Riggers and maintenance crews often have to raise machine tools, presses and switch cabinets that stand almost on the floor. An ordinary jack does not fit underneath, and crowbars are slow and dangerous. They need a hand-operated hydraulic toe jack. One person carries or drags it to the machine, pushes its toe into the gap, pumps the machine up, props it, and later lets it down under control. The top of the jack should also lift, for loads with more room below.

It works on hard, level floors, indoors and in wet or dusty yards. Walls and other machines often leave room for the handle on one side only. Hire depots must be able to renew seals and rubbing parts, using seals of ordinary trade sizes.

We expect to sell 1,500 a year. We are a general lifting-gear maker. We machine, weld, cut and form steel, assemble and test in house. Local suppliers offer castings in iron, steel and aluminium, forgings, mouldings, gears, heat treatment, plating, springs and hydraulic parts.

| Need | Target or limit |
|---|---|
| Rated load | 5 t on the toe, at least 5 t on the top |
| Proof load on the toe | 1.5 times rated, no lasting bend |
| Gap under the machine | 25 mm |
| Support under the machine | at least 50 mm deep, 70 mm wide |
| Lift | at least 110 mm |
| Size lowered, without handle | at most 330 long, 220 wide, 325 mm high |
| Mass without handle | at most 25 kg |
| Hand force at rated load | at most 250 N, handle at most 750 mm |
| Full strokes for 110 mm at rated load | at most 150 |
| Lowering speed at rated load, valve wide open | at most 150 mm/s |
| Overload | pump stops lifting below 1.5 times rated |
| Handle direction | any within a 180° arc |
| Works cost | at most €400 |

# The design

Positions are measured from the ram's axis, x towards the load, and heights from the floor.

**1. The load hangs ahead of the ram**

The machine's side keeps the ram out from under the load. With a 56 mm toe, the middle of the load lies 137.5 mm ahead of the ram. 5 t is 49 kN, so the moment is 49 kN × 137.5 mm = 6.7 kNm. This moment, more than the lift itself, sizes the jack.

Two rams side by side, each of about 36 mm bore, could stand some 20 mm nearer the load. They would double the honed bores, rams and seals, and the oil would need a separate tank. The cost limit rules them out. One ram stands in a ring-shaped reservoir and carries a hood, with a saddle on top and the toe at its foot.

**2. Legs that go under the machine too**

A forked base reaches to x = 171, past the toe's tip at 165.5, so the load cannot tip the jack. The legs are 24.5 mm thick to enter the 25 mm gap. Each is 51.5 mm wide, which with an 87 mm fork makes 190 mm.

- With the floor's reaction under mid-toe, the two bare legs bear 49 kN × 61.5 mm / 10,300 mm³ = 292 MPa at the fork's root. At proof load that is 438, above the 345 of S355 this thick.
- Wider legs would add mass. A 33 mm high rib on each leg, behind the machine's face, is 30 mm high at the root and brings it to about 217 MPa, or 326 at proof load.
- With the proof load at the toe's tip, the ribs' tops at the fork's root see about 474 MPa. Higher ribs alone would not do, as the bare legs ahead of them see 73.5 kN × 60.5 mm / 10,300 mm³ = 432 MPa. Base and ribs are therefore cut from S690 plate, which yields at 690 MPa but costs more and needs closer control in welding.

A one-piece cast base would need a large pattern to make flat legs. At 1,500 a year and €400, cut plate is the better choice, with a small casting for the oil ways. A window under the casting saves 1.5 kg.

**3. A toe only 22.5 mm thick**

The toe's face is 23.5 mm up and its underside 1 mm off the floor. With the load at the tip, the section at the root radius bears 49 kN × 59 mm / 6,970 mm³ = 415 MPa. S355 would yield. The toe and its shank are one forging in boron steel 23MnB4, at 30 HRC and about 800 MPa yield, which can still be welded into the hood. It is the only piece that justifies a forging die.

**4. Bore and plunger, between hand force and patience**

- A 50 mm bore needs 49 kN / 1,963 mm² = 250 bar. Friction of the raised toe may bring this to 315 (estimate).
- A 40 mm bore would need 390 bar before friction, and its thinner rod would fail in bending.
- The 13 mm plunger has a 15 mm stroke and lifts 133 × 15 / 1,963 = 1.0 mm. With a 60 mm bore that would be 0.7 mm, or 157 strokes for 110 mm.
- Pins 25 mm apart and a 650 mm handle give 4,180 N × 25 / 612 = 171 N at 315 bar, with the hand 50 mm from the end. A 16 mm plunger would need 259 N.

The lever's link stands on a collar that swivels round the pump barrel, so the handle can point where there is room.

**5. Guiding the hood**

At full lift the ram's guide ring and the gland's bush are 85 mm apart. The bush bears about 6.74 kNm / 84.5 mm = 80 kN, an estimated 81 with friction, or 60 MPa on 45 × 30 mm. A PTFE-lined steel bush takes that.

If the ram carried the whole moment, its 45 mm rod would see 756 MPa, and over 1,130 at proof load, about the yield of 42CrMo4 at 40 HRC. A bronze shoe behind the toe therefore runs on a channel welded to the reservoir. It takes an estimated 30 kN, about 18 MPa on its face, and leaves the rod about 484 MPa. The shoe hooks round the channel, so the hood cannot turn or swing out.

The channel also stiffens the reservoir, which alone would bear 6.74 kNm / 29,200 mm³ = 231 MPa.

**6. Oil that can only go the right way**

- Two 8 mm balls serve as suction and delivery valves. A screwed stem holds the release ball.
- If the stem could be unscrewed completely under a raised load, stem and oil would be thrown out and the machine let down. A 5 mm keeper plate round the stem's neck, held by two M4 screws, stops its shoulder after the two turns it needs. A hard twist of 5 Nm puts an estimated 3.4 kN on the plate and bends it to about 260 MPa, which 42CrMo4 takes easily.
- The overload valve is tapped off ahead of the delivery ball. When it opens, a raised load stays up. Its 2.5 mm seat needs 33.5 MPa × 4.9 mm² = 164 N of spring for 335 bar.
- All oil leaves the cylinder through a 1.2 mm hole. At 250 bar it passes about 176 cm³/s, so 5 t sinks at 90 mm/s.
- The reservoir holds 0.32 l up to its fill hole; a full lift takes 0.24 l. On a full lift the air above the oil thins to an estimated 0.4 bar absolute; nudging the fill plug lets more in.

**7. How the pieces are made**

- Base: cut from S690 plate, top faced.
- Ribs and link: cut from 9.53 mm plate, the ribs from S690 and the link from 42CrMo4; the link's pivot holes are reamed afterwards.
- Hood: S355 plate of the same thickness, pressed to a U with a 10 mm inside radius.
- Valve block: sand-cast steel with draft, then milled, drilled and tapped. Galleries are straight and start at faced mouths.
- Reservoir and cap: turned, with a bevel for the lower seam.
- Cylinder: turned and honed right through, with no weld on it.
- Ram, plunger, pins and release stem: turned, hardened and ground; ram and plunger chromed.
- Gland: ductile iron, turned.
- Barrel, valve plugs and setting screw: turned from steel bar. Collar and stem keeper: milled. Socket and handle: sawn from bar and tube.
- Saddle, guide and bronze shoe: milled.
- Grips: bent round bar.
- Side plates of the handle socket: cut from 3 mm sheet and pressed. Springs: coiled.

Bought: seals, backup rings, bush, guide ring, balls, copper washers, gallery screws, clips, strainer, fill plug and fasteners.

**8. Assembly**

1. Weld block, ribs, grips, reservoir, cap and guide to the base. Weld hood, toe and saddle. Weld the two side plates to the handle socket and rivet their tails together. Wash and paint.
2. Screw the shoe to the toe's shank.
3. Fit gallery screws, valves and strainer, and screw on the release stem's keeper.
4. Push the ram with its seals into the cylinder from below, and lower both into the block.
5. Screw in the gland, which clamps the cylinder.
6. Screw in the barrel through its collar; add plunger, link, socket and pins.
7. Fill and bleed, fit the plug, lower the hood and fit its screw.
8. Set the overload valve against a load cell and lock it.

**9. Check against the brief**

- Rated load: top met, 6 t at 300 bar. Toe to be tested at full lift, where 315 bar leaves little below the valve's 335; the margin there is only about 6% of load, and less with the load at the tip. If the valve opens too soon, its setting must rise, but stay below the 375 bar that lifts 1.5 times rated on the top.
- Proof load: not yet met; to be tested at mid-toe and at the toe's tip once the changes named here are made. With the load at the tip, base and ribs see at most 474 MPa of their 690, and the toe 1.5 × 415 = 622 MPa of its 800. The ram's rod sees an estimated 484 × 1.5 × 165.5 / 137.5 = 874 MPa, too much for 42CrMo4 as sold, at about 30 HRC; the model must call for 40 HRC. Small areas at the fork's inside corners and the rib ends may yield and bed in at the first loading, an estimated 0.07 mm at the legs. That is a lasting bend: larger corner radii, with the toe's rear corners cut back to clear them, and gentler rib ends must remove it, unless the buyer, who has yet to be asked, allows it. The weld softens the toe locally, and that seam needs its own proof test.
- 25 mm gap: met on a flat floor, 24.5 mm at the legs; the 0.5 mm left has to cover the paint too.
- Support: met, 56 × 82.5 mm.
- Lift: met, 122 mm.
- Size: met, about 300 × 190 × 295 mm.
- Mass: missed, 28.2 kg before oil. Thick base, hood and saddle are the price of the offset load. Some 3.5 kg, oil included, must come off by boring the ram hollow from its top and cutting away hood, saddle and base where they bear little; how far their strength allows this has to be worked out.
- Hand force: met by calculation, 170 to 190 N with friction; handle 650 mm.
- Strokes: met, about 115 at an estimated 0.96 mm each under load. It is still slow.
- Lowering: met by calculation, 90 mm/s.
- Overload: met, 66 kN on the top, 1.34 times rated.
- Handle direction: met for pumping, over 180°. The release stem takes the handle from one side only; for a wall there, a short key must be added.
- Depot service: met. Shoe, gland and cylinder come out, and seals and balls are catalogue sizes.
- Wet and dust: open. The gland has no wiper ring and needs one above its bush, which must be shortened to make room; then to be tested.
- Works cost: not costed; suppliers' prices are needed before release. Cut plate, one forging and one small casting serve it.

A further trade-off: the empty hood sinks by its own weight, as there is no return spring. The model that follows still lacks the lighter parts, the 40 HRC ram, the changed fork corners and rib ends, the wiper ring and the short key; these and the suppliers' prices hold up its release.

design.py (build123d, millimetres) builds the pieces and their assembly, and ends with product, the parts list, where each made piece names the folder of its shop programs. Its other words: bodies: what moves as one, the first standing still; joins: how the copies of a body hold; joints: a tree, each at 0 in the pose drawn; after: joints that move first; holds_by: the pair that keeps a setting, or hand, or load; stops: copies that meet at the end of a range; loops: pins that close a linkage; springs: their two ends; order: each copy with the way it comes from, and how far; show: about six seconds of the product at work; beside: lies by the product; carries: the load of its use; yearly: how many are made in a year; spec: the ratings, loads, sizes and flows of such a product. Part 1 of 2:

FILE: design.py
"""Hydraulic toe jack, 5 t on the toe, standing lowered. The ram is on the z axis and the toe points to +x."""
from math import acos, asin, atan, cos, degrees, hypot, radians, sin, sqrt, tan

from build123d import *


HEIGHT, STROKE, RATING = 295, 122, 49000
WORKING_BAR, OVERLOAD_BAR = 315, 335  # 5 t takes 250 bar, and the friction of the raised toe up to 65 more; 6 t on the saddle takes 300
PLATE = 9.53  # hood, lugs and link
UP = (Align.CENTER, Align.CENTER, Align.MIN)
DOWN = (Align.CENTER, Align.CENTER, Align.MAX)
POINT = tan(radians(31))  # height of a drill's point over its radius

# Base, lugs and grips
BASE_T, BASE_W, BASE_REAR_W = 24.5, 190, 119  # faced, so that the legs enter a 25 gap
BASE_REAR, BASE_KINK, BASE_FRONT = -110, -12, 171
FORK_W, FORK_ROOT = 87, 76
WINDOW_X, WINDOW_L, WINDOW_W = -42, 100, 80  # lightens the base under the valve block
LUG_X, LUG_Y, LUG_L, LUG_H, LUG_TOP, LUG_TAIL, LUG_BEVEL = 35, 63, 70, 33, 23, 10, 8
GRIP_D, GRIP_R, GRIP_X, GRIP_Y, GRIP_FEET, GRIP_H, GRIP_SPLAY = 9.525, 15, 35, 86.5, 75, 51, 12
LOOP_D, LOOP_R, LOOP_W, LOOP_L, LOOP_X, LOOP_Z, LOOP_TILT = 7.938, 12, 74, 76, 21, 207, 11

# Valve block: levels above the floor, and the places of its bosses
BLOCK_REAR, BLOCK_FRONT, BLOCK_W, DRAFT, STOCK, CAST_R = -105, 72, 117, 2, 2, 2
FLANGE_Z, SEAT_Z, WEB_Z, NECK_Z, BOSS_D, SEAT_LAND = 32, 50, 52, 58, 106, 6
PUMP_X, PUMP_Y, PUMP_BOSS_D, NECK_D = -85, 20, 34, 29
RELEASE_X, RELEASE_Y, RELEASE_Z, RELEASE_BOSS_W, RELEASE_BOSS_Z = -71, -34.5, 46, 29, 56.5
FLOOR_Z, SPIGOT_Z, WELL_Z, CHEST_Z, PAD_Z, NOSE_X, NOSE_W = 36, 58, 39, 46, 30, 52, 64

# Oil ways. No drill has to stand out more than ten diameters
GALLERY_Z, FEED_Z, GALLERY_M, STOPPER_L, PORT_D, PORTS_R = 43, 33.5, 8, 8, 6, 38
RETURN_Y, PRESSURE_X, PRESSURE_Y, FEED_ANGLE, FEED_R = -13.5, -93.5, 2, 154, 105
RETURN_Z = RELEASE_Z - 6  # the return gallery opens into the release valve by a window too small for the ball
SUCTION_X, SUCTION_Z, SUCTION_L, OVERLOAD_X, OVERLOAD_Y, OVERLOAD_Z, OVERLOAD_L = -102.5, 36.5, 59, -80.5, 63, 39.5, 36
DELIVERY_ANGLE, DELIVERY_R, DELIVERY_L, CROSSING, CROSSING_L = 30, 66, 58, 14, 46

BALL, SEAT_D, CHECK_M, CHECK_LIFT = 8, 6.4, 10, 1.5
SUCTION_DEPTH, DELIVERY_DEPTH, RELEASE_DEPTH, OVERLOAD_DEPTH = 32.5, 23, 26.5, 31.5  # from face to seat
SPOT_D, LEAD, COPPER_T, PLUG_HEAD_D, PLUG_HEAD_L, PLUG_THREAD, KEY, KEY_L = 15, 1.5, 1, 14.287, 5, 9, 5, 3.5
CHECK_SPRING = dict(wire=0.45, outer=6, active_coils=7, free_length=8.5, fitted_length=7.5)  # opens at 0.1 bar
OVERLOAD_SPRING = dict(wire=1.6, outer=8.5, active_coils=4, free_length=15.75, fitted_length=12.5)  # 165 N on the ball; its screw sets it
OVERLOAD_BALL, OVERLOAD_SEAT_D, OVERLOAD_LIFT, HOLDER_D, HOLDER_T, DIMPLE = 4, 2.5, 1, 9.4, 2.5, 1.2
SCREW_M, SCREW_BORE, SCREW_BORE_L, SCREW_SET = 12, 13, 7, 0.7
RELEASE_BALL, RELEASE_SEAT_D, RELEASE_TURNS, STEM_M, STEM_BORE, STEM_BORE_L, STEM_NOSE, STEM_L = 6.35, 4, 2, 8, 11, 8.5, 3, 37
CROSS_PIN_D, CROSS_PIN_L, CROSS_PIN_Z = 4, 20, 32.5
STEM_NECK, KEEPER_T, KEEPER_L, KEEPER_H, KEEPER_SCREWS, KEEPER_M = 8, 5, 31, 20, 21, 4  # the keeper stops the stem's shoulder after its two turns

# Reservoir, and the cap that forms its shoulder
TANK_D, TANK_T, TANK_TOP, TANK_R, TANK_BEVEL = 95.25, 4.76, 240, 14, 3.5
CAP_D, CAP_TOP, CAP_SPIGOT, CAP_THREAD_Z = 80, 272, 12, 245
FILL_D, FILL_Z = 8, 186  # 0.32 l of oil up to the hole, and air enough above it for the stroke

# Cylinder, ram, gland and the hood's greased slide
BORE, CYLINDER_D, CYLINDER_FOOT, CYLINDER_HEAD, VENT_D = 50, 63.5, 62, 58, 3
THROTTLE_D = 1.2  # all oil leaves the cylinder by this hole, so 5 t sinks at 90 mm/s at most
BACKUP_T = 1.4  # a PTFE ring lies behind the O-rings of cylinder and plunger, and keeps them out of the gap
GLAND_M, GLAND_PILOT, GLAND_TOP, GLAND_L, GLAND_SKIRT, GLAND_PINS, GLAND_PIN_D = 68, 70, 274.5, 49, 7, 60, 5
ROD, PISTON_D, RAM_SEAT, BUSH_L, RING_Z, RING_L, CUP_D, CUP_Z, CUP_T = 45, 49.6, 12, 30, 4.5, 25, 40, 34.5, 8
GUIDE_X, GUIDE_W, GUIDE_DEPTH, GUIDE_T, GUIDE_NOTCH, GUIDE_LEAD = 72, 50.8, 28.575, 7.938, 26, 2
RAIL_T, WAY_L, WAY_DEPTH = 7, 7.5, 3  # the guide's face overhangs a way in each side
SLIDE_T, SLIDE_W, SLIDE_L, SLIDE_Z, SLIDE_PLAY, SLIDE_SCREWS, SLIDE_M = 19.05, 63.5, 35, 34, 0.25, 24, 5

# Hood, saddle and toe
BAR_W, BAR_T = 82.55, 19.05  # flat bar of the saddle; the toe is as wide
HOOD_W = BAR_W + 0.5  # inside
HOOD_IN, HOOD_R, HOOD_TOP, HOOD_REAR, HOOD_EDGE, HOOD_BROW, HOOD_ARCH = 100, 10, 285, -41, 48, 242, 58
SADDLE_REAR, SADDLE_CLIP, SADDLE_GROOVES, SADDLE_PITCH = -46, 10, 6, 23
TOE_LIFT, TOE_FACE, TOE_FRONT, TOE_GROOVES, TOE_PITCH, TOE_R = 1, 23.5, 165.5, 136, 13.5, 2
HEEL_X, ROOT_R, SHANK_KNEE, SHANK_TOP, SHANK_TOP_T, FORGE_STOCK = 78, 6.5, 75, 110, 12, 1.5  # the toe's shank stands in the hood
GROOVE = 1.2

# Pump and lever
PLUNGER_D, PLUNGER_Z, BARREL_Z, BARREL_TOP, BARREL_D, BARREL_HEX, BARREL_CORNERS = 13, 62, 46.5, 93, 18, 28.575, 31
BARREL_M, BARREL_PORT, BARREL_SEAL_D, PLUNGER_CHAMFER, COLLAR_PLAY = 20, 4, 21.2, 0.8, 0.5
COLLAR_D, COLLAR_BORE, COLLAR_H, COLLAR_R = 36, 26, 14.4, 2
FORK_GAP, FORK_DEPTH, FORK_R = 10.4, 16.6, 3
PIN_D, PIN_HEAD_D, PIN_HEAD_L, PIN_Z, PIN_SPACING, LINK_W = 8, 14, 2.5, 105.5, 25, 14
PRESS, RAISE = -2, 35  # pressed right down, the handle's end stays a fist above the floor
SOCKET_D, SOCKET_REAR, SOCKET_FRONT, SOCKET_MITRE = 28.575, -42, 25.5, 30
SOCKET_BORE, SOCKET_DEPTH = 22, 55
HANDLE_D, HANDLE_T, HANDLE_L, NOTCH_W, NOTCH_L = 21.3, 2.8, 650, 5.556, 8  # 1/2 inch pipe, schedule 40
HANDLE_X, HANDLE_Y, HANDLE_ANGLE = -30, 105, 30
CHEEK_T, CHEEK_GAP, CHEEK_R, JOGGLE_X, JOGGLE, JOGGLE_R = 3.04, 13.5, 10, -10, 30, 3
TAB_X, TAB_Z, RIVET_X, RIVET_Z, RIVET_D = -40, -8, -32, -1, 4

# Sizes that follow from these
TANK_BORE, SEAM_Z = TANK_D - 2 * TANK_T, TANK_TOP - TANK_R
TANK_L, CAP_L, SPIGOT_D = SEAM_Z - SEAT_Z, CAP_TOP - SEAM_Z, TANK_BORE - 0.5
GLAND_Z, SADDLE_Z, HOOD_Z, HOOD_FRONT = GLAND_TOP - GLAND_L, HEIGHT - BAR_T, TOE_FACE + ROOT_R, HOOD_IN + PLATE
CYLINDER_L, RAM_L = GLAND_Z + GLAND_SKIRT - FLOOR_Z, SADDLE_Z + RAM_SEAT - FLOOR_Z
STOP_Z, GUIDE_L, RAM_SEAT_D = CYLINDER_L - STROKE, SEAM_Z - PAD_Z, ROD + 0.1
GUIDE_REAR = sqrt((TANK_D / 2) ** 2 - (GUIDE_W / 2 - GUIDE_T) ** 2)  # where its legs meet the reservoir
SLIDE_FACE, SLOT_L = GUIDE_X + SLIDE_PLAY - HEEL_X, RAIL_T + 2 * SLIDE_PLAY
SLOT_W, MOUTH_W = GUIDE_W + 2, GUIDE_W - 2 * WAY_DEPTH + 2 * SLIDE_PLAY
LOW_PIN_Z = NECK_Z + COLLAR_H / 2
LINK_L, LEVER_W, SOCKET_Z = PIN_Z - LOW_PIN_Z, CHEEK_GAP + 2 * CHEEK_T, CHEEK_R + SOCKET_D / 2
BARREL_L, PLUNGER_PIN = BARREL_TOP - BARREL_Z, PIN_Z - PLUNGER_Z
ON_SEAT = sqrt(BALL**2 - SEAT_D**2) / 2  # from a seat to its ball's centre
ON_SPRING = sqrt(BALL**2 - (CHECK_SPRING["outer"] - 2 * CHECK_SPRING["wire"]) ** 2) / 2
OVERLOAD_CENTRE = OVERLOAD_DEPTH - sqrt(OVERLOAD_BALL**2 - OVERLOAD_SEAT_D**2) / 2
HOLDER_DEPTH = OVERLOAD_CENTRE - OVERLOAD_BALL / 2 * hypot(1, POINT) + DIMPLE
SCREW_DEPTH = HOLDER_DEPTH - HOLDER_T - OVERLOAD_SPRING["fitted_length"]
RELEASE_CENTRE = RELEASE_DEPTH - sqrt(RELEASE_BALL**2 - RELEASE_SEAT_D**2) / 2
STEM_DEPTH = RELEASE_CENTRE - RELEASE_BALL / 2
JOGGLE_RUN = (CHEEK_GAP / 2 - (2 * JOGGLE_R + CHEEK_T) * (1 - cos(radians(JOGGLE)))) / sin(radians(JOGGLE))
JOGGLE_END = JOGGLE_X - (2 * JOGGLE_R + CHEEK_T) * sin(radians(JOGGLE)) - JOGGLE_RUN * cos(radians(JOGGLE))
LINK_TILT = {angle: asin(PIN_SPACING * (1 - cos(radians(angle))) / LINK_L) for angle in (PRESS, RAISE)}  # toward the pump
HORN_SLOPE, SOCKET_NOSE = RAISE + degrees(LINK_TILT[RAISE]), SOCKET_FRONT + SOCKET_D / 2 * tan(radians(SOCKET_MITRE)) - PIN_SPACING
BARREL_FLOOR = PLUNGER_Z + PIN_SPACING * sin(radians(PRESS)) - LINK_L * (1 - cos(LINK_TILT[PRESS])) - BARREL_Z  # stops the pressed plunger
REACH, PUMP_R = hypot(SOCKET_REAR, SOCKET_D / 2), hypot(PUMP_X, PUMP_Y)
SWING = 180 - degrees(acos((PUMP_R**2 + REACH**2 - TANK_D**2 / 4) / (2 * PUMP_R * REACH)) + atan(SOCKET_D / 2 / -SOCKET_REAR))
SWIVEL = [degrees(atan(PUMP_Y / PUMP_X)) + way * SWING for way in (-1, 1)]  # the socket meets the reservoir


def on_circle(radius, across):
    return sqrt(radius**2 - across**2)


def polar(radius, angle):
    return Vector(radius, 0).rotate(Axis.Z, angle)


# The faced mouth of each valve and gallery, and the way into the block
SUCTION = Plane((SUCTION_X, PUMP_Y, SUCTION_Z), z_dir=(1, 0, 0))
DELIVERY = Plane(polar(DELIVERY_R, DELIVERY_ANGLE) + (PUMP_X, PUMP_Y, GALLERY_Z), z_dir=polar(-1, DELIVERY_ANGLE))
RELEASE = Plane((RELEASE_X, RELEASE_Y, RELEASE_Z), x_dir=(1, 0, 0), z_dir=(0, 1, 0))
OVERLOAD = Plane((OVERLOAD_X, OVERLOAD_Y, OVERLOAD_Z), z_dir=(0, -1, 0))
RETURN = Plane((RELEASE_X - RELEASE_BOSS_W / 2, RETURN_Y, RETURN_Z), z_dir=(1, 0, 0))
PRESSURE = Plane((PRESSURE_X, PRESSURE_Y, GALLERY_Z), z_dir=(1, 0, 0))
CROSS = Plane(DELIVERY.offset(CROSSING).origin + polar(CROSSING, DELIVERY_ANGLE + 90), z_dir=polar(-1, DELIVERY_ANGLE + 90))
FEED = Plane(polar(FEED_R, FEED_ANGLE) + (0, 0, FEED_Z), z_dir=polar(-1, FEED_ANGLE))
FEED_PORT, RETURN_PORT = [Plane(at + (0, 0, SPIGOT_Z), z_dir=(0, 0, -1)) for at in (polar(PORTS_R, FEED_ANGLE), Vector(-on_circle(PORTS_R, RETURN_Y), RETURN_Y))]
GALLERIES = [
    (RETURN, RETURN_PORT.origin.X - RETURN.origin.X),  # release valve to reservoir
    (PRESSURE, 1 - CYLINDER_FOOT / 2 - PRESSURE_X),  # cylinder to release valve
    (CROSS, CROSSING_L),  # delivery valve to cylinder
    (FEED, FEED_R - PORTS_R - 1)]  # reservoir to suction valve; it also takes what the overload valve lets out of the pump
MOUTHS = [SUCTION, DELIVERY, RELEASE, OVERLOAD, *(mouth for mouth, _ in GALLERIES)]


def hole(mouth, d, depth, **more):
    """A drilled hole along a plane's normal."""
    return dict(at=mouth.origin, along=mouth.z_dir, d=d, depth=depth, **more)


def valve(mouth, m, thread, depth, seat_d, length):
    """A chamber with a fine thread, and the smaller hole in its floor whose edge is the ball's seat."""
    return [hole(mouth, m - 1, depth - (m - 1 - seat_d) / 2 * POINT, tap=m, pitch=1, tap_depth=thread), hole(mouth, seat_d, length)]


BLOCK_HOLES = [
    *[hole(mouth, GALLERY_M - 1, length, tap=GALLERY_M, pitch=1, tap_depth=STOPPER_L + 1) for mouth, length in GALLERIES],
    *valve(SUCTION, CHECK_M, PLUG_THREAD + 1, SUCTION_DEPTH, SEAT_D, SUCTION_L),
    *valve(DELIVERY, CHECK_M, PLUG_THREAD + 1, DELIVERY_DEPTH, SEAT_D, DELIVERY_L),
    hole(RELEASE, STEM_BORE - 0.2, STEM_BORE_L, ream=STEM_BORE, lead=LEAD),
    *valve(RELEASE, STEM_M, STEM_DEPTH + 1, RELEASE_DEPTH, RELEASE_SEAT_D, PRESSURE_Y - RELEASE_Y),
    *[hole(Plane(RELEASE.origin + (side * KEEPER_SCREWS / 2, 0, 0), z_dir=RELEASE.z_dir), KEEPER_M - 0.7, 10, tap=KEEPER_M, pitch=0.7, tap_depth=8) for side in (-1, 1)],
    hole(OVERLOAD, SCREW_BORE - 0.2, SCREW_BORE_L, ream=SCREW_BORE, lead=LEAD),
    *valve(OVERLOAD, SCREW_M, SCREW_DEPTH + 3, OVERLOAD_DEPTH, OVERLOAD_SEAT_D, OVERLOAD_L),  # this seat's drill reaches, as its collet nut enters the chamber
]
PUMP = Plane((PUMP_X, PUMP_Y, NECK_Z), z_dir=(0, 0, -1))
PUMP_HOLE = hole(PUMP, BARREL_M - 1.5, NECK_Z - WELL_Z, angle=180, tap=BARREL_M, pitch=1.5, tap_depth=NECK_Z - BARREL_Z + 1.5)
PORTS = [hole(FEED_PORT, PORT_D - 0.2, SPIGOT_Z - FEED_Z, ream=PORT_D), hole(RETURN_PORT, PORT_D - 0.2, SPIGOT_Z - RETURN_Z)]  # the first holds the strainer
SEAL_SEATS = [hole(mouth, d - 0.7, depth, angle=180, ream=d, lead=lead) for mouth, d, depth, lead in [
    (PUMP, BARREL_SEAL_D, 3.2, 0.8), (Plane((0, 0, SPIGOT_Z), z_dir=(0, 0, -1)), CYLINDER_FOOT, SPIGOT_Z - FLOOR_Z, LEAD)]]
CYLINDER_HOLES = [hole(Plane((-outside / 2, 0, z), z_dir=(1, 0, 0)), d, depth) for outside, z, d, depth in [
    (CYLINDER_FOOT - 3, 2.5, THROTTLE_D, 5), (CYLINDER_D, CYLINDER_L - 14, VENT_D, 9)]]  # the seal passes neither; the upper one vents the room above it
FILL_HOLE = hole(Plane((-TANK_D / 2, 0, FILL_Z - SEAT_Z), z_dir=(1, 0, 0)), FILL_D, TANK_T + 3)
GLAND_HOLES = [hole(Plane((side * GLAND_PINS / 2, 0, GLAND_L), z_dir=(0, 0, -1)), GLAND_PIN_D, 5) for side in (-1, 1)]  # for a pin spanner
# The hood screw seats on its head; its tip stands free in a hole of the ram, so that no thrust goes through it
SADDLE_SIDE = Plane((SADDLE_REAR, 0, RAM_SEAT / 2), z_dir=(1, 0, 0))
SADDLE_HOLES = [hole(SADDLE_SIDE, 6.6, 11), hole(SADDLE_SIDE, 5, 30, tap=6, tap_depth=27)]
RAM_HOLE = hole(Plane((-ROD / 2, 0, RAM_L - RAM_SEAT / 2), z_dir=(1, 0, 0)), 7, 8, countersink=8)
SLIDE_SEATS = [Plane((0, side * SLIDE_SCREWS / 2, SLIDE_L / 2), z_dir=(1, 0, 0)) for side in (-1, 1)]
SLIDE_HOLES = [hole(seat.offset(SLIDE_FACE), SLIDE_M + 0.5, 8, countersink=12.2) for seat in SLIDE_SEATS]  # the heads lie 0.5 under the face
TOE_HOLES = [hole(Plane(seat.origin + (HEEL_X, 0, SLIDE_Z), z_dir=(1, 0, 0)), SLIDE_M - 0.8, 12, tap=SLIDE_M, pitch=0.8, tap_depth=9) for seat in SLIDE_SEATS]


def cross_hole(x, z, d, width, **more):
    """A reamed hole along y."""
    return hole(Plane((x, -width / 2, z), z_dir=(0, 1, 0)), d - 0.2, width + 2, ream=d, **more)


# Turned pieces: outlines as (diameter, z), grooves as (diameter, z, width)
def end(d, z, chamfer, way=1):
    """The two corners of a chamfered end at z; way is 1 at a piece's top and -1 at its foot."""
    return [(d, z - way * chamfer), (d - 2 * chamfer, z)][::way]


RAM = [*end(PISTON_D, 0, 2, -1), (PISTON_D, STOP_Z), (ROD - 0.06, STOP_Z), (ROD - 0.06, RAM_L - 2), (ROD - 2, RAM_L)]
RAM_GROOVES = [(ROD - 0.04, RING_Z - 0.1, RING_L + 0.2), (CUP_D, CUP_Z - 0.5, CUP_T + 1), (ROD - 0.6, STOP_Z, 3.15)]  # piston ring; cup, with 1 of end play; grinding relief
CYLINDER = [(CYLINDER_FOOT - 3, 0), (CYLINDER_FOOT - 3, 11), (CYLINDER_FOOT - 0.06, 12), (CYLINDER_FOOT - 0.06, 24), (CYLINDER_D, 25),  # oil runs round its foot
            (CYLINDER_D, CYLINDER_L - GLAND_SKIRT - 2), (CYLINDER_HEAD - 0.06, CYLINDER_L - GLAND_SKIRT - 1), *end(CYLINDER_HEAD - 0.06, CYLINDER_L, 0.8)]
CYLINDER_GROOVE = (CYLINDER_FOOT - 3.9, 13.5, 3.15 + BACKUP_T)
CYLINDER_BORE = [(BORE + 3, 0), (BORE, 4), (BORE, CYLINDER_L)]  # the ram goes in from below, the cup's lips trailing
TANK = [*end(TANK_D, 0, TANK_BEVEL, -1), (TANK_D, TANK_L)]
CAP_SPIGOT_OUTLINE = [*end(TANK_BORE - 0.2, -CAP_SPIGOT, 1, -1), (TANK_BORE - 0.2, 0)]
CAP_BORE = [(GLAND_M + 12, -CAP_SPIGOT), (GLAND_M, -2), (GLAND_M, CAP_THREAD_Z - SEAM_Z), (GLAND_PILOT, CAP_THREAD_Z - SEAM_Z), (GLAND_PILOT, CAP_L - 2), (GLAND_PILOT + 2, CAP_L)]
GLAND_THREAD = CAP_THREAD_Z - GLAND_Z - 1
GLAND = [*end(GLAND_M, 0, 1, -1), (GLAND_M, GLAND_THREAD + 2.5), *end(GLAND_PILOT - 0.06, GLAND_THREAD + 2.5, 0.5, -1), *end(GLAND_PILOT - 0.06, GLAND_L, 0.5)]
GLAND_GROOVES = [(GLAND_PILOT - 3.2, GLAND_THREAD + 6, 2.65), (GLAND_M - 2.3, GLAND_THREAD, 2.5)]
GLAND_BORE = [(CYLINDER_HEAD + 1, 0), (CYLINDER_HEAD, 0.5), (CYLINDER_HEAD, GLAND_SKIRT), (ROD + 0.5, GLAND_SKIRT),
              (ROD + 0.5, GLAND_L - BUSH_L), (BORE, GLAND_L - BUSH_L), (BORE, GLAND_L - 1), (BORE + 0.8, GLAND_L)]
ROD_SEAL_GROOVE = (ROD + 4.8, GLAND_SKIRT + 6, 4)

# The barrel's stud is M20 x 1.5 with the neck and O-ring of ISO 6149. Its steel shoulder, drawn down at 90 Nm, bears the lever's moment
BARREL_SEAT, BARREL_FLANGE = NECK_Z - BARREL_Z, NECK_Z + COLLAR_H + COLLAR_PLAY - BARREL_Z
BARREL = [*end(BARREL_M, 0, 1, -1), (BARREL_M, BARREL_SEAT), (COLLAR_BORE - 0.1, BARREL_SEAT), (COLLAR_BORE - 0.1, BARREL_FLANGE), (BARREL_CORNERS, BARREL_FLANGE),
          (BARREL_CORNERS, BARREL_FLANGE + 3.5), (BARREL_D, BARREL_FLANGE + 3.5), *end(BARREL_D, BARREL_L, 0.3)]
BARREL_RELIEF, BARREL_LEAD = (BARREL_M - 2.2, BARREL_SEAT - 3.15, 3.15), 0.6
BARREL_BORE = [(BARREL_PORT, 0), (BARREL_PORT, BARREL_FLOOR), (PLUNGER_D - 0.3, BARREL_FLOOR), (PLUNGER_D - 0.3, BARREL_FLOOR + 0.5), (PLUNGER_D, BARREL_FLOOR + 0.5),
               (PLUNGER_D, BARREL_L - 2 * BARREL_LEAD), (PLUNGER_D + 2 * BARREL_LEAD, BARREL_L)]

PLUNGER = [*end(PLUNGER_D - 0.04, 0, PLUNGER_CHAMFER, -1), *end(PLUNGER_D - 0.04, PLUNGER_PIN + 7, PLUNGER_CHAMFER)]
PLUNGER_GROOVE = (PLUNGER_D - 3.2, 3, 4.15)
PLUNGER_HOLE = cross_hole(0, PLUNGER_PIN, PIN_D, PLUNGER_D)
PIN_GROOVE = (6, LEVER_W + 0.6, 0.75)  # DIN 6799 groove
PIN = [*end(PIN_HEAD_D, -PIN_HEAD_L, 1, -1), (PIN_HEAD_D, 0), (PIN_D - 0.05, 0), *end(PIN_D - 0.05, LEVER_W + 3.5, 0.5)]
STEM_LAND = STEM_DEPTH - STEM_BORE_L + 1
STEM_STOP = STEM_DEPTH - RELEASE_TURNS  # the shoulder that meets the keeper; the pitch is 1
STEM_D, SCREW_D = STEM_BORE - 0.1, SCREW_BORE - 0.1
STEM = [*end(5, 0, 0.4, -1), (5, STEM_NOSE), *end(STEM_M, STEM_NOSE, 0.7, -1), (STEM_M, STEM_LAND), (STEM_D, STEM_LAND), (STEM_D, STEM_STOP), (STEM_NECK, STEM_STOP), *end(STEM_NECK, STEM_L, 0.8)]
STEM_GROOVES = [(STEM_M - 1.5, STEM_LAND - 1.5, 1.5), (STEM_BORE - 2.4, STEM_LAND + 1.2, 2)]
STEM_HOLE = hole(Plane((-STEM_NECK / 2, 0, CROSS_PIN_Z), z_dir=(1, 0, 0)), CROSS_PIN_D - 0.2, STEM_NECK + 2, ream=CROSS_PIN_D - 0.03)
KEEPER_HOLES = [hole(Plane((side * KEEPER_SCREWS / 2, 0, KEEPER_T), z_dir=(0, 0, -1)), KEEPER_M + 0.5, KEEPER_T + 1, countersink=8.96) for side in (-1, 1)]
SCREW_LAND = SCREW_DEPTH - SCREW_BORE_L + 0.5 + SCREW_SET
SCREW = [*end(SCREW_M, 0, 0.7, -1), (SCREW_M, SCREW_LAND), (SCREW_D, SCREW_LAND), *end(SCREW_D, SCREW_DEPTH, 0.5)]
SCREW_GROOVES = [(SCREW_M - 1.5, SCREW_LAND - 1.5, 1.5), (SCREW_BORE - 2.4, SCREW_LAND + 1, 2)]
HOLDER = [*end(HOLDER_D, 0, 0.3, -1), (HOLDER_D, HOLDER_T), (4.9, HOLDER_T), *end(4.9, HOLDER_T + OVERLOAD_SPRING["fitted_length"] - OVERLOAD_LIFT, 0.4)]
PLUG_RELIEF = (CHECK_M - 1.5, -1.5, 1.5)


def plug_outline(depth):
    """A check valve's plug, z = 0 under its head: a thread, a shoulder for the spring and a pin that stops the ball."""
    centre = -COPPER_T - depth + ON_SEAT
    shoulder = centre + ON_SPRING + CHECK_SPRING["fitted_length"]
    return [*end(4.5, centre + BALL / 2 + CHECK_LIFT, 0.3, -1), (4.5, shoulder), (6.5, shoulder), (6.5, -PLUG_THREAD), *end(CHECK_M, -PLUG_THREAD, 0.7, -1),
            (CHECK_M, 0), (PLUG_HEAD_D, 0), *end(PLUG_HEAD_D, PLUG_HEAD_L, 0.6)]


def turned(outline):
    with BuildPart() as body:
        with BuildSketch(Plane.XZ):
            Polygon((0, outline[0][1]), *[(d / 2, z) for d, z in outline], (0, outline[-1][1]), align=None)
        revolve(axis=Axis.Z)
    return body.part


def cut_grooves(*grooves):
    for d, z, width in grooves:
        add(turned([(100, z), (100, z + width)]) - turned([(d, z), (d, z + width)]), mode=Mode.SUBTRACT)


def cut_bore(d, z, length):
    add(turned([(d, z), (d, z + length)]), mode=Mode.SUBTRACT)


def drill(*holes):
    """Cuts drilled holes with their points; threads are plain, at the major diameter."""
    for h in holes:
        d, depth = h.get("ream", h["d"]), h["depth"]
        mouth = [(h["tap"], -1), (h["tap"], h["tap_depth"]), (d, h["tap_depth"])] if "tap" in h else [(d, -1)]
        if "countersink" in h:
            mouth = [(h["countersink"], 0), (d, (h["countersink"] - d) / 2)]
        if "lead" in h:  # 30 degrees, for an O-ring
            mouth = [(d + 2 * h["lead"] * tan(radians(30)), 0), (d, h["lead"])]
        tool = turned([*mouth, (d, depth), *([] if h.get("angle") == 180 else [(0.01, depth + d / 2 * POINT)])])
        add(Plane(h["at"], z_dir=h["along"]).location * tool, mode=Mode.SUBTRACT)


def key_hole(top):
    return hole(Plane((0, 0, top), z_dir=(0, 0, -1)), KEY, KEY_L + 0.5)


def cut_key_socket(top):
    drill(key_hole(top))
    with BuildSketch(Plane.XY.offset(top)) as hexagon:
        RegularPolygon(KEY / 2, 6, major_radius=False)
    extrude(hexagon.sketch, -KEY_L, mode=Mode.SUBTRACT)


def corners(shape, *points):
    return [shape.vertices().sort_by_distance((*point, 0))[0] for point in points]


def both_sides(*points):
    return [(x, side * y) for x, y in points for side in (-1, 1)]


def make_base():
    with BuildPart() as base:
        with BuildSketch() as plan:
            side = [(BASE_REAR, BASE_REAR_W / 2), (BASE_KINK, BASE_W / 2), (BASE_FRONT, BASE_W / 2), (BASE_FRONT, FORK_W / 2), (FORK_ROOT, FORK_W / 2)]
            Polygon(*[(x, -y) for x, y in side], *side[::-1], align=None)
            for point, radius in zip(side, (12, 30, 12, 14, 5)):
                fillet(corners(plan, *both_sides(point)), radius)
            with Locations((WINDOW_X, 0)):
                RectangleRounded(WINDOW_L, WINDOW_W, 20, mode=Mode.SUBTRACT)
        extrude(amount=BASE_T)
    return base.part


def make_lug():
    with BuildPart() as lug:
        with BuildSketch() as side:
            peak = (LUG_L - LUG_TOP, LUG_H)
            Polygon((0, 0), (LUG_L, 0), (LUG_L, LUG_H - LUG_BEVEL), (LUG_L - LUG_BEVEL, LUG_H), peak, (0, LUG_TAIL), align=None)
            fillet(corners(side, peak), 15)
        extrude(amount=PLATE)
    return lug.part


def hoop(d, radius, *points):
    with BuildPart() as bar:
        with BuildLine() as path:
            FilletPolyline(*points, radius=radius)
        with BuildSketch(Plane(points[0], z_dir=Vector(points[1]) - Vector(points[0]))):
            Circle(d / 2)
        sweep(path=path.wire())
    return bar.part


GRIP_PATH = [(side * (GRIP_FEET / 2 + z * tan(radians(GRIP_SPLAY))), 0, z) for side, z in [(-1, -STOCK), (-1, GRIP_H), (1, GRIP_H), (1, -STOCK)]]
LOOP_PATH = [(-LOOP_X - out * cos(radians(LOOP_TILT)), side * LOOP_W / 2, out * sin(radians(LOOP_TILT))) for out, side in [(0, -1), (LOOP_L, -1), (LOOP_L, 1), (0, 1)]]


def make_base_grip():
    """Its feet are faced to stand flat on the base."""
    with BuildPart() as grip:
        add(hoop(GRIP_D, GRIP_R, *GRIP_PATH))
        split(bisect_by=Plane.XY)
    return grip.part


def make_upper_grip():
    """Its ends are coped to the reservoir, whose axis is the z axis."""
    with BuildPart() as loop:
        add(hoop(LOOP_D, LOOP_R, *LOOP_PATH))
        cut_bore(TANK_D, -LOOP_D, 3 * LOOP_D)
    return loop.part


def pad(x0, x1, y0, y1, radius):
    with BuildSketch() as plan, Locations(((x0 + x1) / 2, (y0 + y1) / 2)):
        RectangleRounded(x1 - x0, y1 - y0, radius)
    return plan.sketch


def disc(x, y, d):
    with BuildSketch() as plan, Locations((x, y)):
        Circle(d / 2)
    return plan.sketch


def drafted(plan, foot, top, edge):
    with BuildPart() as body:
        extrude(Pos(0, 0, foot) * plan, top - foot, taper=DRAFT)
        fillet(body.edges().group_by(Axis.Z)[-1], edge)
    return body.part


def boss(plan, top):
    """It stands on the flange, with a fillet round its root."""
    skirt = Pos(0, 0, FLANGE_Z) * offset(plan, CAST_R + 0.1)
    with BuildPart() as body:
        add(drafted(plan, FLANGE_Z, top, 1.5))
        extrude(skirt, -2 * CAST_R)
        fillet(body.faces().filter_by(Plane.XY).sort_by(Axis.Z)[1].inner_wires()[0].edges(), CAST_R)
    return body.part


def make_block_casting():
    """The valve block as cast, with stock on its underside, its seats and its mouths. z is the height above the floor."""
    rear, side, far = PRESSURE_X - STOCK, RETURN.origin.X - STOCK, OVERLOAD_Y + STOCK
    with BuildSketch() as flange:
        add([pad(BLOCK_REAR, BLOCK_FRONT, -BLOCK_W / 2, BLOCK_W / 2, 12), pad(OVERLOAD_X - 13.5, -22, 0, far + 2.5, 8)])
    with BuildSketch() as web:
        add([pad(rear, 0, PRESSURE_Y - 9, 30, 3), pad(side, 0, RETURN_Y - 9, 40, 3), pad(OVERLOAD_X - 10, OVERLOAD_X + 10, 0, far, 3), pad(0, NOSE_X + STOCK, -NOSE_W / 2, NOSE_W / 2, 5)])
        add(Pos(PUMP_X, PUMP_Y) * Rot(0, 0, DELIVERY_ANGLE) * pad(CROSSING, DELIVERY_R + STOCK, -25, CROSSING + STOCK, 3))
        Circle(BOSS_D / 2)
        offset(amount=3)  # rounds the inside corners
        offset(amount=-3)
    with BuildSketch() as chest:  # the mouths of suction valve and feed gallery
        edge = [polar(FEED_R + STOCK, FEED_ANGLE) + polar(along, FEED_ANGLE + 90) for along in (18, -11)]
        Polygon((PUMP_X, PUMP_Y - 9), (PUMP_X, edge[1].Y), edge[1], edge[0], (edge[0].X, PUMP_Y - 9), align=None)
        fillet(chest.vertices(), 3)
    release = pad(side, 2 * RELEASE_X - side, RELEASE_Y - STOCK, PRESSURE_Y - 4, 3)
    with BuildPart() as casting:
        add(drafted(flange.sketch, BASE_T - STOCK, FLANGE_Z, CAST_R))
        for plan, top in [(web.sketch, WEB_Z), (chest.sketch, CHEST_Z), (release, RELEASE_BOSS_Z), (disc(PUMP_X, PUMP_Y, PUMP_BOSS_D), WEB_Z + 1)]:
            add(boss(plan, top))
        for plan in (disc(0, 0, SPIGOT_D + 2 * STOCK), disc(PUMP_X, PUMP_Y, NECK_D)):
            add(drafted(plan, WEB_Z, NECK_Z + STOCK, 1))
        extrude(Pos(0, 0, BASE_T - STOCK) * flange.sketch, NECK_Z, taper=DRAFT, mode=Mode.INTERSECT)
    return casting.part


def make_valve_block():
    with BuildPart() as block:
        add(make_block_casting())
        split(bisect_by=Plane.XY.offset(BASE_T))
        split(bisect_by=Plane.XY.offset(NECK_Z), keep=Keep.BOTTOM)
        add(Pos(0, 0, SEAT_Z) * ring(SPIGOT_D, TANK_D + 2 * SEAT_LAND, 10), mode=Mode.SUBTRACT)
        with Locations((NOSE_X, 0, PAD_Z)):  # the guide's seat
            Box(30, 2 * BLOCK_W, 30, align=(Align.MIN, Align.CENTER, Align.MIN), mode=Mode.SUBTRACT)
        with Locations((RELEASE_X, RELEASE_Y, RELEASE_Z - KEEPER_H / 2 - 0.5)):  # the keeper's seat
            Box(40, 20, 30, align=(Align.CENTER, Align.MAX, Align.MIN), mode=Mode.SUBTRACT)
        with Locations(*MOUTHS):
            Cylinder(SPOT_D / 2, 30, align=DOWN, mode=Mode.SUBTRACT)
        drill(*SEAL_SEATS, PUMP_HOLE, *PORTS, *BLOCK_HOLES)
    return block.part


def make_cylinder():
    # A tube honed right through, which the gland clamps in the block's socket
    with BuildPart() as cylinder:
        add(turned(CYLINDER))
        cut_grooves(CYLINDER_GROOVE)
        add(turned(CYLINDER_BORE), mode=Mode.SUBTRACT)
        drill(*CYLINDER_HOLES)
    return cylinder.part


def make_reservoir():
    with BuildPart() as shell:
        add(turned(TANK))
        cut_bore(TANK_BORE, 0, TANK_L)
        drill(FILL_HOLE)
    return shell.part


def make_reservoir_cap():
    # Its seam is dressed flush. Its neck holds the gland, and its spigot backs the reservoir's wall behind the guide's top
    with BuildPart() as cap:
        Torus(TANK_D / 2 - TANK_R, TANK_R)
        split(bisect_by=Plane.XY)
        add(turned(CAP_SPIGOT_OUTLINE))
        Cylinder(CAP_D / 2, CAP_L, align=UP)
        add(turned(CAP_BORE), mode=Mode.SUBTRACT)
    return cap.part


def make_guide():
    # A channel whose faced back bears the slide block; the notch in its legs clears the block's nose and the reservoir's seam
    with BuildPart() as guide:
        with BuildSketch():
            with Locations((GUIDE_X, 0)):
                Rectangle(GUIDE_X - GUIDE_REAR, GUIDE_W, align=(Align.MAX, Align.CENTER))
            Rectangle(2 * (GUIDE_REAR + GUIDE_DEPTH - GUIDE_T), GUIDE_W - 2 * GUIDE_T, mode=Mode.SUBTRACT)
            with Locations(*both_sides((GUIDE_X - RAIL_T - WAY_L / 2, GUIDE_W / 2))):
                Rectangle(WAY_L, 2 * WAY_DEPTH, mode=Mode.SUBTRACT)
        extrude(amount=GUIDE_L)
        Box(2 * NOSE_X, GUIDE_W, GUIDE_NOTCH, align=UP, mode=Mode.SUBTRACT)
        chamfer(guide.edges().group_by(Axis.Z)[-1].sort_by(Axis.X)[-1], GUIDE_LEAD)
    return guide.part


def make_slide_block():
    # A renewable bronze shoe behind the toe's shank. It hooks round the guide's face, so the hood can neither turn nor swing out
    with BuildPart() as block:
        with BuildSketch():
            Rectangle(SLIDE_T, SLIDE_W, align=(Align.MAX, Align.CENTER))
            with Locations((SLIDE_FACE, 0)):
                Rectangle(SLOT_L, SLOT_W, align=(Align.MAX, Align.CENTER), mode=Mode.SUBTRACT)
                Rectangle(SLIDE_T, MOUTH_W, align=(Align.MAX, Align.CENTER), mode=Mode.SUBTRACT)
        extrude(amount=SLIDE_L)
        drill(*SLIDE_HOLES)
    return block.part


def hood_side():
    """The hood seen from the side, in the product's x and z."""
    with BuildSketch() as side:
        heel, arch, brow = (HOOD_EDGE, 68), (HOOD_EDGE, HOOD_BROW), (HOOD_REAR + 14, HOOD_BROW)
        Polygon((HOOD_FRONT, HOOD_Z), (HOOD_FRONT, HOOD_TOP), (HOOD_REAR, HOOD_TOP), (HOOD_REAR, HOOD_TOP - 7), brow, arch, heel,
                (HEEL_X, HOOD_Z + 7), (HEEL_X, HOOD_Z), align=None)
        for point, radius in [(heel, 25), (arch, HOOD_ARCH), (brow, 10)]:
            fillet(corners(side, point), radius)
    return side.sketch


def hood_section(grow):
    with BuildSketch() as section:
        with Locations((HOOD_IN + grow, 0)):
            RectangleRounded(200, HOOD_W + 2 * grow, HOOD_R + grow, align=(Align.MAX, Align.CENTER))
    return section.sketch


def make_hood():
    with BuildPart() as hood:
        with BuildSketch():
            add(hood_section(PLATE))
            add(hood_section(0), mode=Mode.SUBTRACT)
        extrude(amount=HOOD_TOP)
        with BuildSketch(Plane.XZ):
            add(hood_side())
        extrude(amount=BAR_W, both=True, mode=Mode.INTERSECT)
    return hood.part


def cut_vees(middle, pitch, z):
    with BuildSketch(Plane.XZ) as vees:
        with Locations((middle, z)), GridLocations(pitch, 0, 3, 1):
            RegularPolygon(GROOVE, 4)
    extrude(vees.sketch, BAR_W, both=True, mode=Mode.SUBTRACT)


def make_saddle():
    with BuildPart() as saddle:
        with Locations((SADDLE_REAR, 0)):
            Box(HOOD_IN - SADDLE_REAR, BAR_W, BAR_T, align=(Align.MIN, Align.CENTER, Align.MIN))
        chamfer(saddle.edges().filter_by(Axis.Z).group_by(Axis.X)[-1], SADDLE_CLIP)
        cut_vees(SADDLE_GROOVES, SADDLE_PITCH, BAR_T)
        cut_bore(RAM_SEAT_D, 0, RAM_SEAT)  # the ram's seat
        drill(*SADDLE_HOLES)
    return saddle.part

TOE_SIDE = [(HEEL_X - FORGE_STOCK, TOE_LIFT), (TOE_FRONT, TOE_LIFT), (TOE_FRONT, TOE_FACE), (HOOD_IN, TOE_FACE), (HOOD_IN, SHANK_TOP),
            (HOOD_IN - SHANK_TOP_T, SHANK_TOP), (HEEL_X - FORGE_STOCK, SHANK_KNEE - 4)]


def shank_corners():
    """The room of the hood's bends."""
    with BuildPart() as room:
        with BuildSketch(Plane.XY.offset(HOOD_Z)), Locations(*both_sides((HOOD_IN, BAR_W / 2 - HOOD_R + 100))):
            RegularPolygon(100, 4)
        extrude(amount=2 * SHANK_TOP)
    return room.part


def toe_forging(width):
    """Toe and shank in one piece, in the product's x and z, with stock on the back."""
    with BuildPart() as forging:
        with BuildSketch(Plane.XZ) as side:
            Polygon(*TOE_SIDE, align=None)
            for point, radius in zip(TOE_SIDE, (6, TOE_R, TOE_R, ROOT_R, TOE_R, TOE_R, 20)):
                fillet(corners(side, point), radius)
        extrude(amount=width / 2, both=True)
        add(shank_corners(), mode=Mode.SUBTRACT)
    return forging.part


def make_toe():
    # The root's radius leaves a J-groove under the hood's face, which the front seam fills
    with BuildPart() as toe:
        add(toe_forging(BAR_W))
        split(bisect_by=Plane.YZ.offset(HEEL_X))
        cut_vees(TOE_GROOVES, TOE_PITCH, TOE_FACE)
        drill(*TOE_HOLES)
    return toe.part


def make_ram():
    with BuildPart() as ram:
        add(turned(RAM))
        cut_grooves(*RAM_GROOVES)
        drill(RAM_HOLE)
    return ram.part

def make_gland():
    with BuildPart() as gland:
        add(turned(GLAND))
        cut_grooves(*GLAND_GROOVES)
        add(turned(GLAND_BORE), mode=Mode.SUBTRACT)
        cut_bore(*ROD_SEAL_GROOVE)
        drill(*GLAND_HOLES)
    return gland.part


def make_pump_barrel():
    with BuildPart() as barrel:
        with BuildSketch():
            RegularPolygon(BARREL_HEX / 2, 6, major_radius=False)
        extrude(amount=BARREL_L)
        add(turned(BARREL), mode=Mode.INTERSECT)
        cut_grooves(BARREL_RELIEF)
        add(turned(BARREL_BORE), mode=Mode.SUBTRACT)
    return barrel.part


def make_plunger():
    with BuildPart() as plunger:
        add(turned(PLUNGER))
        cut_grooves(PLUNGER_GROOVE)
        drill(PLUNGER_HOLE)
    return plunger.part


COLLAR_END = PIN_SPACING + LINK_W / 2
COLLAR_HOLE = cross_hole(PIN_SPACING, COLLAR_H / 2, PIN_D, LEVER_W)


def collar_plan():
    with BuildSketch() as plan:
        Circle(COLLAR_D / 2)
        Rectangle(COLLAR_END, LEVER_W, align=(Align.MIN, Align.CENTER))
        fillet(corners(plan, *both_sides((on_circle(COLLAR_D / 2, LEVER_W / 2), LEVER_W / 2))), 5)
    return plan.sketch


def make_collar():
    with BuildPart() as collar:
        extrude(collar_plan(), COLLAR_H)
        fillet([e for e in collar.edges().filter_by(Plane.XY) if e.center().X < COLLAR_END - 1], COLLAR_R)
        cut_bore(COLLAR_BORE, 0, COLLAR_H)
        with BuildSketch(), Locations((COLLAR_END, 0)):
            RectangleRounded(2 * FORK_DEPTH, FORK_GAP, FORK_R)
        extrude(amount=COLLAR_H, mode=Mode.SUBTRACT)
        drill(COLLAR_HOLE)
    return collar.part


LINK_HOLES = [hole(Plane((0, y, 0)), PIN_D - 0.2, PLATE + 2, ream=PIN_D) for y in (0, LINK_L)]


def make_link():
    # The raised socket meets the horn at its top, which bears 200 N at the handle's end
    horn = [tuple(Vector(along, CHEEK_R).rotate(Axis.Z, -HORN_SLOPE))[:2] for along in (SOCKET_NOSE, SOCKET_NOSE / 2)]
    with BuildPart() as link:
        with BuildSketch():
            SlotCenterPoint((0, LINK_L / 2), (0, 0), LINK_W)
            with Locations((0, LINK_L)):
                Polygon((0, -15), (LINK_W / 2, -15), (horn[0][0], -3), *horn, (2, LINK_W / 2), (0, LINK_W / 2), align=None)
        extrude(amount=PLATE)
        drill(*LINK_HOLES)
    return link.part


SOCKET_HOLE = hole(Plane.YZ.offset(SOCKET_REAR), SOCKET_BORE, SOCKET_DEPTH)


def make_socket():
    # Its solid, mitred nose stops the handle and meets the link's horn
    with BuildPart() as socket:
        with BuildSketch(Plane.YZ.offset(SOCKET_REAR)):
            Circle(SOCKET_D / 2)
        extrude(amount=100)
        split(bisect_by=Plane((SOCKET_FRONT, 0, 0), z_dir=(1, 0, tan(radians(SOCKET_MITRE)))), keep=Keep.BOTTOM)
        drill(SOCKET_HOLE)
    return socket.part


def cheek_side(stretch=0):
    """A cheek seen from the side, about the plunger's pin; stretch lengthens the joggle for the flat blank."""
    top, rear, tab = SOCKET_Z - on_circle(SOCKET_D / 2, CHEEK_GAP / 2), PIN_SPACING + CHEEK_R - 1, JOGGLE_END - stretch
    with BuildSketch() as side:
        outline = [(TAB_X - stretch, CHEEK_R), (TAB_X - stretch, TAB_Z), (tab - 0.5, TAB_Z), (tab - 0.5, -4), (-8, -4), (-8, 0), (0, 0), (0, -CHEEK_R),
                   (rear, -CHEEK_R), (rear, top), (JOGGLE_X + 2, top), (JOGGLE_X + 1, CHEEK_R)]
        Polygon(*outline, align=None)
        Circle(CHEEK_R)
        fillet(corners(side, *outline[1:3]), 3)
        fillet(corners(side, outline[8]), 7)
        fillet(corners(side, outline[9]), 1)
    return side.sketch


def cheek_holes(side):
    pins = [hole(Plane((x, side * LEVER_W / 2, 0), z_dir=(0, -side, 0)), PIN_D - 0.2, CHEEK_T + 2, ream=PIN_D) for x in (0, PIN_SPACING)]
    return [*pins, hole(Plane((RIVET_X, side * CHEEK_T, RIVET_Z), z_dir=(0, -side, 0)), RIVET_D + 0.1, CHEEK_T + 2)]


def cheek(side):
    """side: -1 near, 1 far. The two tabs are joggled inward and riveted together."""
    middle, lead = JOGGLE_R + CHEEK_T / 2, (JOGGLE_R + CHEEK_T / 2) * tan(radians(JOGGLE / 2))
    outer, inner = side * (CHEEK_GAP + CHEEK_T) / 2, side * CHEEK_T / 2
    with BuildPart() as plate:
        with BuildLine() as path:
            FilletPolyline((50, outer), (JOGGLE_X - lead, outer), (JOGGLE_END + lead, inner), (-50, inner), radius=middle)
        with BuildSketch(Plane.YZ.offset(50)), Locations((outer, 0)):
            Rectangle(CHEEK_T, 40)
        sweep(path=path.wire())
        with BuildSketch(Plane.XZ):
            add(cheek_side())
        extrude(amount=LEVER_W, both=True, mode=Mode.INTERSECT)
        drill(*cheek_holes(side))
    return plate.part


def make_near_cheek():
    return cheek(-1)


def make_far_cheek():
    return cheek(1)


def make_handle():
    # Its notched end fits the release stem's cross pin
    with BuildPart() as handle:
        add(ring(HANDLE_D - 2 * HANDLE_T, HANDLE_D, HANDLE_L))
        with BuildSketch(Plane.XZ):
            SlotOverall(2 * NOTCH_L, NOTCH_W, rotation=90)
        extrude(amount=HANDLE_D, both=True, mode=Mode.SUBTRACT)
    return handle.part


def make_pivot_pin():
    with BuildPart() as pin:
        add(turned(PIN))
        cut_grooves(PIN_GROOVE)
    return pin.part


def make_release_stem():
    with BuildPart() as stem:
        add(turned(STEM))
        cut_grooves(*STEM_GROOVES)
        drill(STEM_HOLE)
    return stem.part


def make_stem_keeper():
    # It goes on the stem's neck before the cross pin, and comes out with the stem
    with BuildPart() as keeper:
        with BuildSketch():
            RectangleRounded(KEEPER_L, KEEPER_H, 3)
        extrude(amount=KEEPER_T)
        cut_bore(STEM_NECK + 0.5, 0, KEEPER_T)
        drill(*KEEPER_HOLES)
    return keeper.part


def plug(depth):
    with BuildPart() as body:
        add(turned(plug_outline(depth)))
        cut_grooves(PLUG_RELIEF)
        cut_key_socket(PLUG_HEAD_L)
    return body.part


def make_suction_plug():
    return plug(SUCTION_DEPTH)


def make_delivery_plug():
    return plug(DELIVERY_DEPTH)


def make_overload_screw():
    with BuildPart() as body:
        add(turned(SCREW))
        cut_grooves(*SCREW_GROOVES)
        cut_key_socket(SCREW[-1][1])
    return body.part


def make_ball_holder():
    with BuildPart() as holder:
        add(turned(HOLDER))
        Cone(DIMPLE / POINT, 0, DIMPLE, align=UP, mode=Mode.SUBTRACT)
    return holder.part


def ring(bore, d, length):
    with BuildPart() as body:
        Cylinder(d / 2, length, align=UP)
        Cylinder(bore / 2, length, align=UP, mode=Mode.SUBTRACT)
    return body.part


def coil(spring):
    return ring(spring["outer"] - 2 * spring["wire"], spring["outer"], spring["fitted_length"])


def make_check_spring():
    return coil(CHECK_SPRING)


def make_overload_spring():
    return coil(OVERLOAD_SPRING)


# Bought parts
def o_ring(bore, cord):
    return Torus((bore + cord) / 2, cord / 2)


def screw(outline, key, depth):
    """A screw with a hexagon socket in its top."""
    with BuildPart() as body:
        add(turned(outline))
        with BuildSketch(Plane.XY.offset(outline[-1][1])):
            RegularPolygon(key / 2, 6, major_radius=False)
        extrude(amount=-depth, mode=Mode.SUBTRACT)
    return body.part


def make_gallery_screw():
    return screw([*end(GALLERY_M, -STOPPER_L, 0.6, -1), (GALLERY_M, 0), (12, 0), *end(12, 3, 0.4)], 4, 3.5)


def make_hood_screw():
    return screw([*end(6, -30, 0.6, -1), (6, 0), (10, 0), *end(10, 6, 0.5)], 5, 3.3)


def make_slide_screw():
    return screw([*end(SLIDE_M, -12, 0.5, -1), (SLIDE_M, -3.1), (11.2, 0)], 3, 2.3)


def make_keeper_screw():
    return screw([*end(KEEPER_M, -12, 0.5, -1), (KEEPER_M, -2.48), (8.96, 0)], 2.5, 1.8)


def make_strainer():
    """A thimble that stands clear of the dirt on the reservoir's floor."""
    with BuildPart() as thimble:
        add(turned([*end(PORT_D + 0.1, -5, 0.4, -1), (PORT_D + 0.1, 0), (8, 0), (8, 20)]))
        cut_bore(4.5, -5, 24)
        with Locations((0, 0, 11)):
            Box(8, 3, 14, mode=Mode.SUBTRACT)
    return thimble.part


def open_ring(bore, d, thickness, mouth):
    with BuildPart() as clip:
        add(ring(bore, d, thickness))
        Box(d, mouth, thickness, align=(Align.MIN, Align.CENTER, Align.MIN), mode=Mode.SUBTRACT)
    return clip.part


def make_cup_seal():
    """Its lips point down and are drawn free, a little into bore and ram."""
    r0, r1 = CUP_D / 2, BORE / 2
    with BuildPart() as seal:
        with BuildSketch(Plane.XZ):
            Polygon((r0 - 0.4, 0), (r0 + 1.2, 0), (r0 + 2, 4), (r1 - 2, 4), (r1 - 1.2, 0), (r1 + 0.4, 0), (r1, 4), (r1, CUP_T), (r0, CUP_T), (r0, 4), align=None)
        revolve(axis=Axis.Z)
    return seal.part


def make_fill_plug():
    barb, neck = FILL_D + 2, FILL_D + 1
    return turned([(FILL_D - 1, -TANK_T - 4), (barb, -TANK_T - 1.5), (barb, -TANK_T - 0.3), (neck, -TANK_T - 0.3), (neck, 0), (13, 0), *end(13, 2.5, 1)])


def make_rivet():
    grip = 2 * CHEEK_T
    return turned([(4, -grip - 2.4), (7, -grip - 1), (7, -grip), (RIVET_D, -grip), (RIVET_D, 0), (7, 0), (7, 1), (4, 2.4)])


def outward(mouth, depth):
    """A place so deep in a valve's bore, with z pointing out of it."""
    return mouth.offset(depth).location * Rot(180, 0, 0)


def point(mouth, depth):
    return list(mouth.offset(depth).origin)


def middle(groove):
    return Pos(0, 0, groove[1] + groove[2] / 2)


def thread(male, d, pitch, start, stop):
    return {"male": male, "d": d, "pitch": pitch, "from": list(start), "to": list(stop)}


PIVOTS = [(PUMP_X + PIN_SPACING, PUMP_Y, LOW_PIN_Z), (PUMP_X + PIN_SPACING, PUMP_Y, PIN_Z), (PUMP_X, PUMP_Y, PIN_Z)]
CHECKS = [("suction", SUCTION, SUCTION_DEPTH - ON_SEAT), ("delivery", DELIVERY, DELIVERY_DEPTH - ON_SEAT)]

if __name__ == "__main__":
    ram, gland, lever, plunger = Pos(0, 0, FLOOR_Z), Pos(0, 0, GLAND_Z), Pos(PIVOTS[2]), Pos(PUMP_X, PUMP_Y, PLUNGER_Z)
    stem, setting, slide = outward(RELEASE, STEM_DEPTH) * Rot(0, 0, 90), outward(OVERLOAD, SCREW_DEPTH), Pos(HEEL_X, 0, SLIDE_Z)  # the upright cross pin clears the keeper's screws
    pins = [Pos(p) * Pos(0, LEVER_W / 2, 0) * Rot(90, 0, 0) for p in PIVOTS]
    lug, grip, ball, pin = make_lug(), make_base_grip(), Sphere(BALL / 2), make_pivot_pin()
    assembly = Compound(children=[
        Pos() * make_base(),  # Base-1
        Pos() * make_valve_block(),  # Valve block-1
        Pos(0, 0, SEAT_Z) * make_reservoir(),  # Reservoir-1
        Pos(0, 0, SEAM_Z) * make_reservoir_cap(),  # Reservoir cap-1
        Pos(0, 0, PAD_Z) * make_guide(),  # Guide-1
        *[Pos(LUG_X, y, BASE_T) * Rot(90, 0, 0) * lug for y in (-LUG_Y, LUG_Y + PLATE)],  # Lug
        *[Pos(GRIP_X, y, BASE_T) * grip for y in (-GRIP_Y, GRIP_Y)],  # Base grip
        Pos(0, 0, LOOP_Z) * make_upper_grip(),  # Upper grip-1
        Pos(-TANK_D / 2, 0, FILL_Z) * Rot(0, -90, 0) * make_fill_plug(),  # Fill plug-1
        Pos(FEED_PORT.origin) * make_strainer(),  # Strainer-1
        ram * make_cylinder(),  # Cylinder-1
        ram * middle(CYLINDER_GROOVE) * Pos(0, 0, -BACKUP_T / 2) * o_ring(57.5, 2.5),  # Cylinder O-ring-1
        ram * Pos(0, 0, sum(CYLINDER_GROOVE[1:]) - BACKUP_T) * open_ring(CYLINDER_GROOVE[0], CYLINDER_FOOT - 0.06, BACKUP_T, 0.3),  # Cylinder backup ring-1
        gland * make_gland(),  # Gland-1

        gland * Pos(0, 0, GLAND_L - BUSH_L) * ring(ROD, BORE + 0.04, BUSH_L),  # Gland bush-1
        gland * middle(GLAND_GROOVES[0]) * o_ring(66, 2),  # Gland O-ring-1
